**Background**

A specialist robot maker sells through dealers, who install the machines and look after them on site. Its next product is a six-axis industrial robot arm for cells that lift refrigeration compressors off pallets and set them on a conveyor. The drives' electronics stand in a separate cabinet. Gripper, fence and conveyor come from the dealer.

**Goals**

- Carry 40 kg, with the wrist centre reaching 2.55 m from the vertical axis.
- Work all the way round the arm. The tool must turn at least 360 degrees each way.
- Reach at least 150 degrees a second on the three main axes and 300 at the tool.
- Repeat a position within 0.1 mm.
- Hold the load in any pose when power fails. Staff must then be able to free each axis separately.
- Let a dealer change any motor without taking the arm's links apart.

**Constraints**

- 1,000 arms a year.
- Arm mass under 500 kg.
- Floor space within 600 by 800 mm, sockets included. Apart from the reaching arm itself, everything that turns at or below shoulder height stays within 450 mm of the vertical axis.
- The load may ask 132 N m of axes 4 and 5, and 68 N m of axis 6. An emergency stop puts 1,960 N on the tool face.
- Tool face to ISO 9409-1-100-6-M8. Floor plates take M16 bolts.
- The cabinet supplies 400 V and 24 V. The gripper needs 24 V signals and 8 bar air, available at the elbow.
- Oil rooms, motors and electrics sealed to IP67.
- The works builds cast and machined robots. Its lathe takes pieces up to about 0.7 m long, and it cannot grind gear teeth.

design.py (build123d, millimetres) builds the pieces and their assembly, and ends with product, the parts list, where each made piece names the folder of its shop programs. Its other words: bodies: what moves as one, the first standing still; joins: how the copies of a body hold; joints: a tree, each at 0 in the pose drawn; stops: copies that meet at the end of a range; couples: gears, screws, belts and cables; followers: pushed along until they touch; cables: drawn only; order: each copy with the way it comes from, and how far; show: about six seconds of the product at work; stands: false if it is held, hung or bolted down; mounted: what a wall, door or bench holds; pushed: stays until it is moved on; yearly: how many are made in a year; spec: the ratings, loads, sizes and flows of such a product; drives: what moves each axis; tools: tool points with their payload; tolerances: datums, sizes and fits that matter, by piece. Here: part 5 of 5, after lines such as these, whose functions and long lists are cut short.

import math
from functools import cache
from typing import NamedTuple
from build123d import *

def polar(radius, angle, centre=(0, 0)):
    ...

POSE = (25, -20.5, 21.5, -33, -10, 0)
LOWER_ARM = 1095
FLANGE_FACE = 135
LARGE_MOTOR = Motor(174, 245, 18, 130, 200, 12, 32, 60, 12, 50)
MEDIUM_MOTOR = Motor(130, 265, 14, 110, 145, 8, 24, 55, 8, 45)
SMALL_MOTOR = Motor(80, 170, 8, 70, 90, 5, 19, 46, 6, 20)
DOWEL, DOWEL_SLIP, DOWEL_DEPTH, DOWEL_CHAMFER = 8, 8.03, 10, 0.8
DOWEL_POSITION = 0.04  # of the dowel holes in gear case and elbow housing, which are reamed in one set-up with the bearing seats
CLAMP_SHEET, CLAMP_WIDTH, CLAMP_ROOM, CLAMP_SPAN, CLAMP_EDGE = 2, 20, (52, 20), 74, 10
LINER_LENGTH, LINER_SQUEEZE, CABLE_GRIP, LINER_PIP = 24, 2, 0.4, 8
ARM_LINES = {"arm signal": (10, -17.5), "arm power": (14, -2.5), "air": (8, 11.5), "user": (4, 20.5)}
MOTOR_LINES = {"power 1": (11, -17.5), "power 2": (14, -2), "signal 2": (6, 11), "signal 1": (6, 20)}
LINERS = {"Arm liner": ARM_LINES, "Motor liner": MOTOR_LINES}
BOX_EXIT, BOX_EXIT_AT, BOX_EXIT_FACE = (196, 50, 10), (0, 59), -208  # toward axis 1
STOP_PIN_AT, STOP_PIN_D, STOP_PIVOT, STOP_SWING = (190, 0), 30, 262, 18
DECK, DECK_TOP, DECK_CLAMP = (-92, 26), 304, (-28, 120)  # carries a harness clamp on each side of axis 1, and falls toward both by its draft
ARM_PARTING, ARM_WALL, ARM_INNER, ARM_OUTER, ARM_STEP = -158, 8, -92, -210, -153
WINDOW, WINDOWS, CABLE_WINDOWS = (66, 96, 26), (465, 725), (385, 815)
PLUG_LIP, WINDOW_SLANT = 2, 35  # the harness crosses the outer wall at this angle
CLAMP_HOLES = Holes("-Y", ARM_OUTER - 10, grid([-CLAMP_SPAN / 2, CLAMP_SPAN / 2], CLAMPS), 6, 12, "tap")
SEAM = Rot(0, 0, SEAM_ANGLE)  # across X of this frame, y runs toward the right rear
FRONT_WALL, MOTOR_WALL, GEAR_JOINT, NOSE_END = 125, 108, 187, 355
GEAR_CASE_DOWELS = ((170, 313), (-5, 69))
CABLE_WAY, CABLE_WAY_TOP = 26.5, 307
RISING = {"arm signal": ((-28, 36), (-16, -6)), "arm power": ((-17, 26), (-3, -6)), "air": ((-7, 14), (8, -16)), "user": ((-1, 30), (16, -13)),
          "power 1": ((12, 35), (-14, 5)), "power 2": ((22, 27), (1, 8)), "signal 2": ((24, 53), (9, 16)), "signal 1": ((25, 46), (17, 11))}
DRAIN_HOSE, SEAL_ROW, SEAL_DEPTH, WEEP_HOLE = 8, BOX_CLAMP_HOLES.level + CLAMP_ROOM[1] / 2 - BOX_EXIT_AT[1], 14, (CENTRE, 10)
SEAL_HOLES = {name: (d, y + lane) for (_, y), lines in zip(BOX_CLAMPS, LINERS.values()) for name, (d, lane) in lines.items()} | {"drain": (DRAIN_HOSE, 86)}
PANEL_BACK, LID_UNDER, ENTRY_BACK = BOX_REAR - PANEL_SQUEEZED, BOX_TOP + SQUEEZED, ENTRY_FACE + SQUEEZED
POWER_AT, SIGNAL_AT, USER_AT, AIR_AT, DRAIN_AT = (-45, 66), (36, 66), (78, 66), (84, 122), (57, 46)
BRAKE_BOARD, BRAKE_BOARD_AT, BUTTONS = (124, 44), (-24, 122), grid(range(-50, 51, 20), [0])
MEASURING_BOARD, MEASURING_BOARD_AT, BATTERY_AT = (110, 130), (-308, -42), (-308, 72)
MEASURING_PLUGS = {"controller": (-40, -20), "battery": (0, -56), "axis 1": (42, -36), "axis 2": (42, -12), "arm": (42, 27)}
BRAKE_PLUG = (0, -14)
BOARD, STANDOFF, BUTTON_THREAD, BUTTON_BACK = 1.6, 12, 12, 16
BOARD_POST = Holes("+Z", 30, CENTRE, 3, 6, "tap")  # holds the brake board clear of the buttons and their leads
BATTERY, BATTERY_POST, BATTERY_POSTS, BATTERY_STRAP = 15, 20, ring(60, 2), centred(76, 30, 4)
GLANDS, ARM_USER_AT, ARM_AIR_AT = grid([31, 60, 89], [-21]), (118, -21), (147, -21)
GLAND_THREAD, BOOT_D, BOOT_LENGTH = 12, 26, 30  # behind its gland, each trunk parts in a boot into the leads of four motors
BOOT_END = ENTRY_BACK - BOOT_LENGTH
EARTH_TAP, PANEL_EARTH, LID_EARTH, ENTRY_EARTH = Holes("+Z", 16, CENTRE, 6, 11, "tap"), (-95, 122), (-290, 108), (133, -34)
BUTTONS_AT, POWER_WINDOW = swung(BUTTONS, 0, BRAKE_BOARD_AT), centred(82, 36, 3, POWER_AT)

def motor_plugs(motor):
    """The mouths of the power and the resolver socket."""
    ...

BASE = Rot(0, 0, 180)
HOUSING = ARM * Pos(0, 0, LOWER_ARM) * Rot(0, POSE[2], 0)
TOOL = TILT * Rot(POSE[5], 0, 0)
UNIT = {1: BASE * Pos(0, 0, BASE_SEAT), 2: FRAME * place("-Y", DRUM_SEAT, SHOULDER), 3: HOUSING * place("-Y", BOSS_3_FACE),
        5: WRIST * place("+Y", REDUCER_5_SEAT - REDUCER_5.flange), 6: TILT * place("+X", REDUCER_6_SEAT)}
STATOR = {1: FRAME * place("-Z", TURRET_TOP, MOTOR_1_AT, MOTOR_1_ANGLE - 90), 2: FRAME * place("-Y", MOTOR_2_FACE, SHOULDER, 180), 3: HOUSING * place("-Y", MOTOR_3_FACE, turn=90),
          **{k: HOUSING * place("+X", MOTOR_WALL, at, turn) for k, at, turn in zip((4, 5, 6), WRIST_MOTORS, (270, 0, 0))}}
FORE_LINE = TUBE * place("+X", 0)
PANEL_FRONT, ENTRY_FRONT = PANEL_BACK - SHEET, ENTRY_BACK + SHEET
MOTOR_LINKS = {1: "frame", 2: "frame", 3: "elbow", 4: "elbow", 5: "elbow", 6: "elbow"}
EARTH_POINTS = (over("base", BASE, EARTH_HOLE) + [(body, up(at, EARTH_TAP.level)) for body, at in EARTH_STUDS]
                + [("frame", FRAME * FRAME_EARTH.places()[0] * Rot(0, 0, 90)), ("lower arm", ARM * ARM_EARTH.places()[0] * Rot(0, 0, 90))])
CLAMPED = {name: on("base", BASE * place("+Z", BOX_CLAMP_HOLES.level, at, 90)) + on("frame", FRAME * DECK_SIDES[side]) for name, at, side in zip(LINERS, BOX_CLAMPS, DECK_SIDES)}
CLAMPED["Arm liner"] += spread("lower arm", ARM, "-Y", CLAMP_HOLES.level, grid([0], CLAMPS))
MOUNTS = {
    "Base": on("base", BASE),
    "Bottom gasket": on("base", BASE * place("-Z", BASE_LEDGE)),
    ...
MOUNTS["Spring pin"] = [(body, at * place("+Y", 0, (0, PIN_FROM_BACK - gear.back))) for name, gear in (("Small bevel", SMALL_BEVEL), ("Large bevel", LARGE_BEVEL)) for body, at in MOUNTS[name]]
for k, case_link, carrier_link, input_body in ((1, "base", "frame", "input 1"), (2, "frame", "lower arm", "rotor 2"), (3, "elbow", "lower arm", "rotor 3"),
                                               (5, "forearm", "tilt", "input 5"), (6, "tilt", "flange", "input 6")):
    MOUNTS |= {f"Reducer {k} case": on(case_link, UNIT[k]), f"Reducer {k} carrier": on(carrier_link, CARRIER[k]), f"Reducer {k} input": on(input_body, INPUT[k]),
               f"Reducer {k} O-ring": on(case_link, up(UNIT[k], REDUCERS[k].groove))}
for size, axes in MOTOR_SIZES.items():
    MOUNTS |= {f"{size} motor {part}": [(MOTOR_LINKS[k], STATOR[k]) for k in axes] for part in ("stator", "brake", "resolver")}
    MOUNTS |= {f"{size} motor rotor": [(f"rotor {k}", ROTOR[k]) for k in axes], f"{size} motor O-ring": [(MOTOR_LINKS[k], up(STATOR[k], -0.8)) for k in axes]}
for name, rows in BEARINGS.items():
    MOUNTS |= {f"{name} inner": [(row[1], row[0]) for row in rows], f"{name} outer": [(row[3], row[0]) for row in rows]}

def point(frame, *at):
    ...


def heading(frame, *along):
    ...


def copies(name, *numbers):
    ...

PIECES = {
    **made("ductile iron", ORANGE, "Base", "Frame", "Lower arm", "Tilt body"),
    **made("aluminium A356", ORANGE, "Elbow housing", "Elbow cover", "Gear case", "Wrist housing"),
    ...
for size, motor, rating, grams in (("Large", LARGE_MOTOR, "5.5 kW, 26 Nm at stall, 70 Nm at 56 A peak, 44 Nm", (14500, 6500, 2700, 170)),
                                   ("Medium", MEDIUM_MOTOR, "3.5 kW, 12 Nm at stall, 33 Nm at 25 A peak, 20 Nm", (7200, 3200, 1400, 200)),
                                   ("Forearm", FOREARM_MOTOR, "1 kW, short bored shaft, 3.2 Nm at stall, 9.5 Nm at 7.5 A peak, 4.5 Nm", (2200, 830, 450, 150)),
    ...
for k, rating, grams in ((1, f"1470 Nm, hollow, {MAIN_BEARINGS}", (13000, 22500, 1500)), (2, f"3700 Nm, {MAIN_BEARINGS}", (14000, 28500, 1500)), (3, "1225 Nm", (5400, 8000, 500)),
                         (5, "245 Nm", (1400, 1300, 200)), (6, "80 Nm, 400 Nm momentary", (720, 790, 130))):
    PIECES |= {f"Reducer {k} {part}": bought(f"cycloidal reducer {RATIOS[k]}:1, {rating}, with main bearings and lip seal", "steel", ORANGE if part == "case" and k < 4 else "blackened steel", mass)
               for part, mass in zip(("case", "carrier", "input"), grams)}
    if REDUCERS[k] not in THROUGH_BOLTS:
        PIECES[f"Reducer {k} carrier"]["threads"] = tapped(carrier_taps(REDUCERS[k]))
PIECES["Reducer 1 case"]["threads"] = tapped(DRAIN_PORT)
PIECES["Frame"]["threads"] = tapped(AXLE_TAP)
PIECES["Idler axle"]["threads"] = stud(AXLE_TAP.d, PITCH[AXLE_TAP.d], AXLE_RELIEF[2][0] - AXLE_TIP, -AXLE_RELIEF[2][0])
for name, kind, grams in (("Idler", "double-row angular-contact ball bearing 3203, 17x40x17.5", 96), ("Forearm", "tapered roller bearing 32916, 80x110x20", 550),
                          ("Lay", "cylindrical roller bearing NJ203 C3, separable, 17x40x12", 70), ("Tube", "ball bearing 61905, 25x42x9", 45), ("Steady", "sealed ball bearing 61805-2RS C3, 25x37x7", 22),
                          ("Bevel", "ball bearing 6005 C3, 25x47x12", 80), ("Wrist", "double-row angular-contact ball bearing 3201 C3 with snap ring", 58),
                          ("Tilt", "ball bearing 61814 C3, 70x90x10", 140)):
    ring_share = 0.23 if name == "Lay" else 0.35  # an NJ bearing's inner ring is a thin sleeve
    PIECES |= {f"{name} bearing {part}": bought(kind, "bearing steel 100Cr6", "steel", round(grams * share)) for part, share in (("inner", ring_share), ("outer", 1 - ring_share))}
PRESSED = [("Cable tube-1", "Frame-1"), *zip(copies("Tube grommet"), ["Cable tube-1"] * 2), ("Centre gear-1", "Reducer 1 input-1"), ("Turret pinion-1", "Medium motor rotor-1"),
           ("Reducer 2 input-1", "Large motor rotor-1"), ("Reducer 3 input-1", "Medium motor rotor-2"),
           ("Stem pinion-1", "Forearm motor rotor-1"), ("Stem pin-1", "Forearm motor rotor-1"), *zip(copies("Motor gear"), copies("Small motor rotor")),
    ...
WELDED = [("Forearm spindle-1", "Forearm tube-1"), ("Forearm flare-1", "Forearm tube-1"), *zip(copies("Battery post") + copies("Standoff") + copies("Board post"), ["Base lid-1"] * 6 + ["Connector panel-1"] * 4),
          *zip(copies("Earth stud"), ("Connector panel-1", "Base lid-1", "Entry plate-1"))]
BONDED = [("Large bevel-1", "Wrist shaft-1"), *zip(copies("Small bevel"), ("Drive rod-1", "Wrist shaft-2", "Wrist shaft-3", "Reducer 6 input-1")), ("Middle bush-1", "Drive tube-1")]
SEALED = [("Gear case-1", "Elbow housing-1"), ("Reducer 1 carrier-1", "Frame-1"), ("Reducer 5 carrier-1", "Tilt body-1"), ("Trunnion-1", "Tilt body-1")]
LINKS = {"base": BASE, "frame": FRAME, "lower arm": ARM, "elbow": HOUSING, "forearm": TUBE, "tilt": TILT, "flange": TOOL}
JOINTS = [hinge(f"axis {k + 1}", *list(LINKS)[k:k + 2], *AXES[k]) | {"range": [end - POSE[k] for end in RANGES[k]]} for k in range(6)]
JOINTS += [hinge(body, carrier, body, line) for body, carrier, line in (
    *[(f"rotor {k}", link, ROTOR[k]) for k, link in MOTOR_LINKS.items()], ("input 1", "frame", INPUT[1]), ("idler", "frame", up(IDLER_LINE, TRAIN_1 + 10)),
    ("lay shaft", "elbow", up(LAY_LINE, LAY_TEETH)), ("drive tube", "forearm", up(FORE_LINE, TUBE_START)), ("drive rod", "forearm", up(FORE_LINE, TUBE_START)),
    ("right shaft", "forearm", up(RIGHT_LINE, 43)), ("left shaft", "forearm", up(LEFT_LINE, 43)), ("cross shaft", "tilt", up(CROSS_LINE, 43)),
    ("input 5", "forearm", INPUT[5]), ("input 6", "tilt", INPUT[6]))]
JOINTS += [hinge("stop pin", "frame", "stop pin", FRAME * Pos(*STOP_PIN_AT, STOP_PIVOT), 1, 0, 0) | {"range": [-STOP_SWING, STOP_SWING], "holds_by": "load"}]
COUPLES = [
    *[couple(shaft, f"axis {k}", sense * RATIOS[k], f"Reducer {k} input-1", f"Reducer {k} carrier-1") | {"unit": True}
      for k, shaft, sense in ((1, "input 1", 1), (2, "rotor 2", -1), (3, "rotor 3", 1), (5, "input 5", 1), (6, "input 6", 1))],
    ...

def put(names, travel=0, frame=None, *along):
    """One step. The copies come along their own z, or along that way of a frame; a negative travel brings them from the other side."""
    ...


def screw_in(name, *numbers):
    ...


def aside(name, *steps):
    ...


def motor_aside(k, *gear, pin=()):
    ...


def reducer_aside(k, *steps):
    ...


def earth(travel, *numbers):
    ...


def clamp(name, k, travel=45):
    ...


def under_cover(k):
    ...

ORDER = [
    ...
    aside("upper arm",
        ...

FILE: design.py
          reducer_aside(3, put("Diamond pin-3", 30)), put("@reducer 3", 80, UNIT[3]), screw_in("Case 3 screw"),
          motor_aside(5, "Motor gear-1", "Gear washer-1", "Gear screw-1"), under_cover(5), motor_aside(6, "Motor gear-2", "Gear washer-2", "Gear screw-2"), under_cover(6),
          motor_aside(4, "Stem pinion", pin=["Stem pin"]), under_cover(4), screw_in("Wrist motor screw"),
          aside("entry", put("Entry plate"), put("Earth stud-3", 30), put([*copies("Gland O-ring", 3, 4, 5, 6), "Union O-ring-2"], 20), put(["Gland", "Signal socket-3", "Air union-2"], 20),
                *earth(30, 6), put("Breakout boot", 20)),
          put("Entry gasket", 30), put("@entry", 80, FORE_LINE), screw_in("Entry screw"),  # the motors' leads are laid and plugged before motor 3 narrows their way
          motor_aside(3, "Reducer 3 input", "Input 3 screw"), put("@motor 3", -360, UNIT[3]), screw_in("Motor 3 screw")),
    put("@upper arm", -100, UNIT[3]), screw_in("Carrier 3 screw"),
    put("Harness grommet", 20), *clamp("Arm liner", 4), *clamp("Arm liner", 3), *clamp("Arm liner", 2), *clamp("Motor liner", 2), *earth(30, 7), *earth(30, 8),
    put("Cover gasket", 300), put("Elbow cover", 300, HOUSING * SEAM, 1, 0, 0), screw_in("Elbow cover screw"),
    aside("panel", put("Connector panel"), put(["Board post", "Earth stud-1"], 30),
          put(["Socket gasket", *copies("Gland O-ring", 1, 2), "Union O-ring-1", "Drain O-ring", "Button O-ring"], 20),
          put(["Power socket", "Signal socket-1", "Signal socket-2", "Air union-1", "Drain union", "Brake button"], 40), screw_in("Socket screw"),
          put("Brake board", -30), screw_in("Board screw", 5, 6, 7, 8), *earth(30, 4)),
    {"put": copies("Harness seal"), "path": [heading(BASE, -43, 0, 0), [0, 0, 50], heading(BASE, -30, 0, 0), [0, 0, 130]]}, *clamp("Arm liner", 1, 140), *clamp("Motor liner", 1, 140),
    put("Panel gasket", -20), put("@panel", -50, BASE, 1, 0, 0), screw_in("Panel screw"), *earth(160, 1, 2, 3),
    aside("lid", put("Base lid"), put(["Standoff", "Battery post", "Earth stud-2"], 30), *earth(30, 5), put("Measuring board", 20), screw_in("Board screw", 1, 2, 3, 4),
          put("Battery pad", 30), put("Battery", 30), put("Battery strap", 30), screw_in("Battery screw")),
    put("Lid gasket", 20), put("@lid", 28, BASE), screw_in("Lid screw"),
]


def via(body, at, way, frame=None):
    frame = frame or LINKS[body]
    return [body, point(frame, *at), heading(frame, *Vector(way).normalized())]


def cable(d, finish, *stations):
    return {"d": d, "finish": finish, "through": list(stations)}


FORE, AFT, LEFT, RIGHT, UP, DOWN = (1, 0, 0), (-1, 0, 0), (0, 1, 0), (0, -1, 0), (0, 0, 1), (0, 0, -1)
SOCKET_BACK = PANEL_FRONT + 22
# The arm's harness loops round axes 2 and 3: body, place, heading, and the way across the bundle
SHOULDER_LOOP = [("frame", (-14, -200, 315), (0.4, -0.9, 0.15), (0.92, 0.4, 0)), ("frame", (66, -270, 366), (0.8, -0.3, 0.55), (0.6, 0.55, -0.6)),
                 ("lower arm", (0, -280, 0), (0.6, 0, 0.8), (0.8, 0, -0.6)), ("lower arm", (26, -262, 120), (-0.15, 0.3, 1), FORE)]
INSIDE_ARM = [("lower arm", (0, y, z), (0, *polar(1, 90 - slant)), FORE) for y, z, slant in (
    (CLAMP_HOLES.level - CLAMP_ROOM[1] / 2, CABLE_WINDOWS[0] - 60, 0), (ARM_OUTER - PLUG_LIP / 2, CABLE_WINDOWS[0], WINDOW_SLANT), (-170, 500, 0),
    (-170, 700, 0), (ARM_OUTER - PLUG_LIP / 2, CABLE_WINDOWS[1], -WINDOW_SLANT), (CLAMP_HOLES.level - CLAMP_ROOM[1] / 2, CABLE_WINDOWS[1] + 60, 0))]
ELBOW_LOOP = [("lower arm", (0, -255, LOWER_ARM), (0.4, -0.1, 0.9), (0.9, 0, -0.4)),
              ("elbow", (110, -235, 112), (0.9, 0.4, 0.15), DOWN), ("elbow", (205, -145, 90), (0.4, 0.8, -0.4), (0.5, -0.55, -0.65)), ("elbow", (232, -56, 36), (0, 0.85, -0.5), FORE)]
# The leads inside the elbow, by motor and plug: the corner of the boot that each leaves, then places and headings on its way
LEADS = {
    (3, 0): (45, ((82, 91, 44), (-0.6, 1, 0.8)), ((36, 147, 91), (-1.9, 1.7, 1)), ((8, 175, 105), (-1, 1, 0))),
    (3, 1): (45, ((79, 68, 44), (-0.4, 1, 1)), ((40, 141, 80), (-1.5, 3, 1)), ((21, 179, 97), (-1, 2, -0.2))),
    (4, 0): (315, ((79, 86, 56), (-0.6, 1.2, 2.7)), ((58, 102, 80), (-0.8, 0.6, 0.8)), ((-14, 155, 148), (-1, 0.8, 1))),
    (4, 1): (315, ((71, 78, 69), (-0.5, 0.3, 0.6)), ((33, 102, 106), (-1, 0.6, 1)), ((-14, 132, 152), (-1, 0.6, 1.2))),
    (5, 0): (135, ((88, 66, 46), (-0.2, 0.4, 1.6)), ((45, 83, 118), (-0.6, 0.1, 1)), ((-25, 85, 225), (-1, -0.1, 1.7))),
    (5, 1): (135, ((74, 46, 53), (-1.2, 1, 2.3)), ((25, 82, 117), (-0.6, 0, 1)), ((-14, 83, 183), (-1, 0.2, 1.9))),
    (6, 0): (225, ((71, 66, 47), (0.5, 0.8, 4.2)), ((23, 94, 96), (-1.3, 0.5, 1)), ((-19, 113, 125), (-1, -0.1, 0.8))),
    (6, 1): (225, ((69, 58, 59), (-0.4, 1, 1.6)), ((47, 75, 75), (-1.9, 1.1, 1)), ((-14, 109, 103), (-1, 0.2, 0.5))),
}


def through_seal(name, way):
    return [via("base", (BOX_EXIT_FACE + x, SEAL_HOLES[name][1], BOX_EXIT_AT[1] + SEAL_ROW), way) for x in (0, SEAL_DEPTH)[::way[0]]]


def through_clamp(name, k, sense=1):
    """Both ends of a line's hole in the liner of its k-th clamp."""
    kind = next(kind for kind, lines in LINERS.items() if name in lines)
    body, at = CLAMPED[kind][k - 1]
    return [via(body, (LINERS[kind][name][1], end * sense * LINER_LENGTH / 2, CLAMP_ROOM[1] / 2), (0, sense, 0), at) for end in (-1, 1)]


def through_axis_1(name, finish, start, *stations):
    """A line from its clamp in the connector box, under the reducer and up its hollow shaft, and over the grommet to its clamp on the frame.

    The 180 degrees of axis 1 twist 0.6 m of it between seal and frame; it is robot cable for 360 degrees a metre."""
    (d, across), ((lane, z), (x, y)), side = (ARM_LINES | MOTOR_LINES)[name], RISING[name], 1 if name in MOTOR_LINES else -1
    slant, drift, bend, crest = lane - SEAL_HOLES[name][1], DECK_CLAMP[0] + across - x, 3 * d + 2, CABLE_WAY_TOP + 22
    return cable(d, finish, *start, *through_clamp(name, 1, -1), *through_seal(name, FORE), via("base", (-124, lane - 0.55 * slant, z / 2 + 27), (1, slant / 100, (z - 56) / 90)),
                 via("base", (x + z - 72, lane, z), (1, (y - lane) / (72 - z), 0)), via("base", (x, y, 74), UP), via("frame", (x, y, crest - bend), UP),
                 via("frame", (x + drift * bend / 90, y + side * bend, crest), (drift / 80, side, 0)), *through_clamp(name, 2, side), *stations)


def beside(stations, offset):
    return [via(body, Vector(at) + Vector(across) * offset, way) for body, at, way, across in stations]


def up_the_arm(name, y):
    lane = ARM_LINES[name][1]
    return [*beside(SHOULDER_LOOP, lane), *through_clamp(name, 3), *beside(INSIDE_ARM, lane), *through_clamp(name, 4), *beside(ELBOW_LOOP, lane), via("elbow", (ENTRY_FRONT + 26, y, GLANDS[0][1]), AFT)]


def into_motor(k, plug):
    motor = {2: LARGE_MOTOR, 1: MEDIUM_MOTOR, 3: MEDIUM_MOTOR}.get(k, SMALL_MOTOR)
    return via(MOTOR_LINKS[k], motor_plugs(motor)[plug], AFT, STATOR[k])


def from_board(plug, pole=0):
    x, y = MEASURING_PLUGS[plug]
    return via("base", (x + pole, y, BOARD), UP, MOUNTS["Measuring board"][0][1])


def looped(plug, upper, lower, radius=36):
    """From a plug of the measuring board round a spare loop, which lets the lid be lifted with the board on it."""
    x, z = MEASURING_BOARD_AT[0] + MEASURING_PLUGS[plug][0] - radius, LID_UNDER - STANDOFF - BOARD - radius
    return [from_board(plug), via("base", (x, upper, z), AFT), via("base", (x - radius, (upper + lower) / 2, z - radius), (0, (lower - upper) / 2 / radius, -1)), via("base", (x, lower, z - 2 * radius), FORE)]


def motor_lead(k, plug):
    """From a trunk's boot to the power plug (0) or the resolver plug (1) of a motor in the elbow. The plugs lie open once the cover is off."""
    corner, *way = LEADS[k, plug]
    d = 8 - 2 * plug
    y, z = polar(d - 0.5, corner, GLANDS[1 - plug])
    top = GLANDS[0][1] + 30
    return cable(d, "black rubber", via("elbow", (BOOT_END, y, z), AFT), via("elbow", (BOOT_END - top + z, y, top), UP), *[via("elbow", *station) for station in way], into_motor(k, plug))


def button_lead(at, pole):
    """From a button's back round the lower edge of the brake board to its header."""
    (y, z), board = (at[0] + pole, at[1]), PANEL_BACK + BOARD_POST.level + BOARD
    low = z - BRAKE_BOARD[1] / 2
    return cable(1.6, "red plastic", *[via("base", (x, y, level), way) for x, level, way in (
        (PANEL_FRONT + BUTTON_BACK, z, FORE), (board - 10, z - 10, DOWN), (board - 10, low + 6, DOWN), (board + 5, low - 9, FORE), (board + 20, low + 6, UP),
        (board + 20, z - 8, UP), (board + 12, z, AFT), (board, z, AFT))])


def terminal(k, way):
    """The barrel of an earth terminal: a lead leaves it AFT and enters it FORE."""
    body, at = EARTH_POINTS[k - 1]
    return via(body, (-20, 0, 3.2), way, at)


# Supplies, all from the controller's cabinet, which fuses each of them. Its stop circuit opens the drives' contactors and the RELEASE line, and leaves the 24 V rails on:
#   motor phases, 400 V, one servo drive an axis, at peak: axis 1 (25 A, 1.5 mm2) and axis 2 (56 A, 4 mm2) by their own cables, axes 3 (25 A, 1.5 mm2), 4, 5 and 6 (7.5 A, 0.75 mm2) by the arm's power trunk;
#   RELEASE, 24 V 4 A while the robot runs, from the power socket to the brake board, and from its six outputs back into the motors' power cables;
#   button rail, 24 V 4 A, never switched, from the power socket to the six buttons, each of which frees one brake after a stop; without the cabinet, a 24 V rescue pack plugs onto the same two poles;
#   thermistor loop, 2.5 V 2 mA, from the cabinet's trip relay by two poles of the power socket through the six motors' 150 C PTCs in series, on a 0.25 mm2 pair in each power cable; hot or broken, it stops the drives;
#   logic rail, 24 V 0.3 A, from the signal socket to the measuring board, which feeds and reads the six resolvers through the signal cables; without it, the 3.6 V battery pulses them and counts their turns;
#   protective earth from the power socket to its own screw in the base, and by leads to panel and lid; by a core of each power cable to the motors, whose bare seats earth frame and elbow;
#     by a lead from the frame to the lower arm, and by a core of the power trunk to the entry plate; the terminals' seats are masked from paint;
#   the user's 24 V 2 A signals and 8 bar air, from the base's panel to the elbow's.
# The harness is made at the bench with the entry plate and all its plugs on, and is drawn in from the elbow down to the base, the widest plug first.
# Liners, grommets and the seal are laid round it afterwards. The ties that bind it to the guide are left off
CABLES = [
    through_axis_1("arm power", "black rubber", [via("base", (SOCKET_BACK, -68, 62), FORE)], *up_the_arm("arm power", GLANDS[1][0]), via("elbow", (BOOT_END + 12, *GLANDS[1]), AFT)),
    through_axis_1("arm signal", "black rubber", looped("arm", -73, -82), *up_the_arm("arm signal", GLANDS[0][0]), via("elbow", (BOOT_END + 12, *GLANDS[0]), AFT)),
    *[through_axis_1(name, finish, [via("base", (PANEL_BACK, *start), FORE), via("base", across, (0.1, -1, -0.2))],
                     *up_the_arm(name, y), via("elbow", (x, y, end[1]), AFT),
                     via("elbow", (x - reach, (y + end[0]) / 2, end[1]), LEFT), via("elbow", (x, *end), FORE), via("elbow", (ENTRY_BACK, *end), FORE))
      for name, finish, start, across, y, x, reach, end in (("air", "blue plastic", AIR_AT, (-323, -4, 79), 86, 112, 31, ARM_AIR_AT), ("user", "grey plastic", USER_AT, (-303, -13, 68), 93, 122, 13, ARM_USER_AT))],
    through_axis_1("power 1", "black rubber", [via("base", (SOCKET_BACK, -34, 57), FORE)], via("frame", (-87, 186, 406), (-0.45, 0.1, 1)), via("frame", (-124, 190, 494), (-0.3, -0.3, 1)), into_motor(1, 0)),
    through_axis_1("signal 1", "black rubber", looped("axis 1", 7, 47), via("frame", (-17, 158, 341), (-0.7, 0, 1)), via("frame", (-42, 152, 375), (-1.8, -0.4, 2.4)), via("frame", (-137, 128, 504), (-1.5, -0.4, 2)), into_motor(1, 1)),
    through_axis_1("power 2", "black rubber", [via("base", (SOCKET_BACK, -15, 57), FORE)], via("frame", (-12, 211, 378), (0.15, 0.4, 0.4)), via("frame", (16, 290, 464), (0.5, 0.6, 0.6)), into_motor(2, 0)),
    through_axis_1("signal 2", "black rubber", looped("axis 2", -9, 38), via("frame", (0, 186, 360), (0.4, 0.95, 0.95)), via("frame", (39, 269, 458), (0.4, 0.5, 0.6)), into_motor(2, 1)),
    *[motor_lead(*lead) for lead in LEADS],
    *[button_lead(at, pole) for at in BUTTONS_AT for pole in (-1.25, 1.25)],
    cable(6, "grey plastic", from_board("controller"), via("base", (-353, 6, 140), LEFT), via("base", (-359, 33, 113), DOWN), via("base", (PANEL_BACK + 12, *SIGNAL_AT), AFT), via("base", (PANEL_BACK, *SIGNAL_AT), AFT)),
    *[cable(1.6, finish, from_board("battery", pole), via("base", (BATTERY_AT[0] + pole, 33, 140), LEFT), via("base", (BATTERY_AT[0] + pole, BATTERY_AT[1] - 20, LID_UNDER - BATTERY_POST), UP))
      for finish, pole in (("red plastic", -1.25), ("black plastic", 1.25))],
    cable(5, "grey plastic", via("base", (*BRAKE_PLUG, 0), DOWN, MOUNTS["Brake board"][0][1]), via("base", (-345, -39, 117), (0, -0.3, -1)), via("base", (SOCKET_BACK, -48, 76), AFT)),
    cable(5, "green plastic", via("base", (SOCKET_BACK, -80, 52), FORE), terminal(1, FORE)),
    cable(4, "green plastic", terminal(4, AFT), via("base", (-364, -100, 70), (0.5, -0.2, -0.85)), terminal(2, FORE)),
    cable(4, "green plastic", terminal(5, AFT), *[via("base", (x, LID_EARTH[1], z), way) for x, z, way in (
        (-330, 138, DOWN), (-310, 118, FORE), (-290, 98, DOWN), (-310, 78, AFT), (-332, 78, AFT), (-350, 60, DOWN))], terminal(3, FORE)),
    cable(4, "green plastic", terminal(6, AFT), via("elbow", (BOOT_END + 8, *polar(BOOT_D / 2, -30, GLANDS[1])), (0, *polar(1, 150)))),
    cable(4, "green plastic", terminal(7, AFT), *beside(SHOULDER_LOOP[:3], -27), via("lower arm", (20, -240, 120), (0.15, 0.35, 1)), terminal(8, FORE)),
    # Oil hose, falling from reducer 1 to the drain on the panel
    cable(DRAIN_HOSE, "black rubber", via("base", (-16, 0, 9), AFT, MOUNTS["Drain elbow"][0][1]), *through_seal("drain", AFT), via("base", (PANEL_BACK, *DRAIN_AT), AFT)),
]
BODIES = {link: [] for link in LINKS}
for name, rows in MOUNTS.items():
    for copy, (body, _) in zip(copies(name), rows):
        BODIES.setdefault(body, []).append(copy)

product = {
    "name": "Six-axis industrial robot, 40 kg, 2.55 m",
    "yearly": 1000,
    "pieces": PIECES,
    "bodies": BODIES,
    "joins": [[*pair, "press"] for pair in (*PRESSED, *zip(copies("Breakout boot"), copies("Gland")))] + [[*pair, "weld"] for pair in WELDED] + [[*pair, "glue"] for pair in (*SEALED, *BONDED, ("Battery pad-1", "Base lid-1"))],
    "joints": JOINTS,
    "couples": COUPLES,
    "stops": [{"joint": "stop pin", "at": side * STOP_SWING, "between": ["Stop pin-1", "Frame-1"]} for side in (-1, 1)],
    "followers": [{"joint": "stop pin", "between": ["Stop pin-1", "Base-1"], "pushed": True}],  # once past the lug it falls plumb again by its weight
    # Motor torque x ratio x efficiency, or the reducer's rating where that is less. Ratios in all: 130, 162, 145, 49, 75, 68.
    # The train of axis 6 turns with axis 4 as well as with axis 5
    "drives": [{"joint": f"axis {k}", "by": [f"{size} motor stator-{n}", f"{size} motor rotor-{n}"], "rated": rated, "peak": peak, "speed": speed, "brake": True, **coupled}
               for k, size, n, rated, peak, speed, coupled in ((1, "Medium", 1, 1240, 3400, 175, {}), (2, "Large", 1, 3370, 9000, 175, {}), (3, "Medium", 2, 1225, 3060, 175, {}),
                                                               (4, "Forearm", 1, 149, 440, 250, {}), (5, "Small", 1, 200, 590, 250, {"with": "axis 4"}), (6, "Small", 2, 80, 160, 360, {"with": "axis 5"}))],
    "tools": [{"on": "Tool flange-1", "at": point(TOOL, FLANGE_FACE, 0, 0), "payload_kg": 40}],
    "tolerances": {name: {"features": [{"at": [GEAR_JOINT + side * DOWEL_DEPTH / 2, *at], "size": "H7", "position": DOWEL_POSITION} for at in GEAR_CASE_DOWELS]}
                   for name, side in (("Gear case", 1), ("Elbow housing", -1))},
    "cables": CABLES,
    "order": ORDER,
    "show": [{"move": {f"axis {k + 1}": angle - POSE[k] for k, angle in enumerate(angles)}, "seconds": seconds} for angles, seconds in (
        ((-15, 10, 5, 0, 75, 0), 1.2), ((-15, 16, 20, 0, 54, 0), 0.7), ((-15, 10, 5, 0, 75, 0), 0.6), ((95, -8, 22, 0, 76, 400), 1.6), ((95, -3, 36, 0, 57, 400), 0.7), (POSE, 1.4))],
    "stands": False,
    "mounted": ["Base-1"],  # by six M16 bolts and guide sleeves, which belong to the foundation
    "spec": {"grams": 443000, "ip": 67, "volts": 400, "mates": [["Tool flange-1", "PCD 100"]],
             "loads": [{"on": "Tool flange-1", "newtons": 1960, "way": [0, 0, -1]}, *[{"joint": f"axis {k}", "newton_metres": moment} for k, moment in ((4, 132), (5, 132), (6, 68))]]},
}
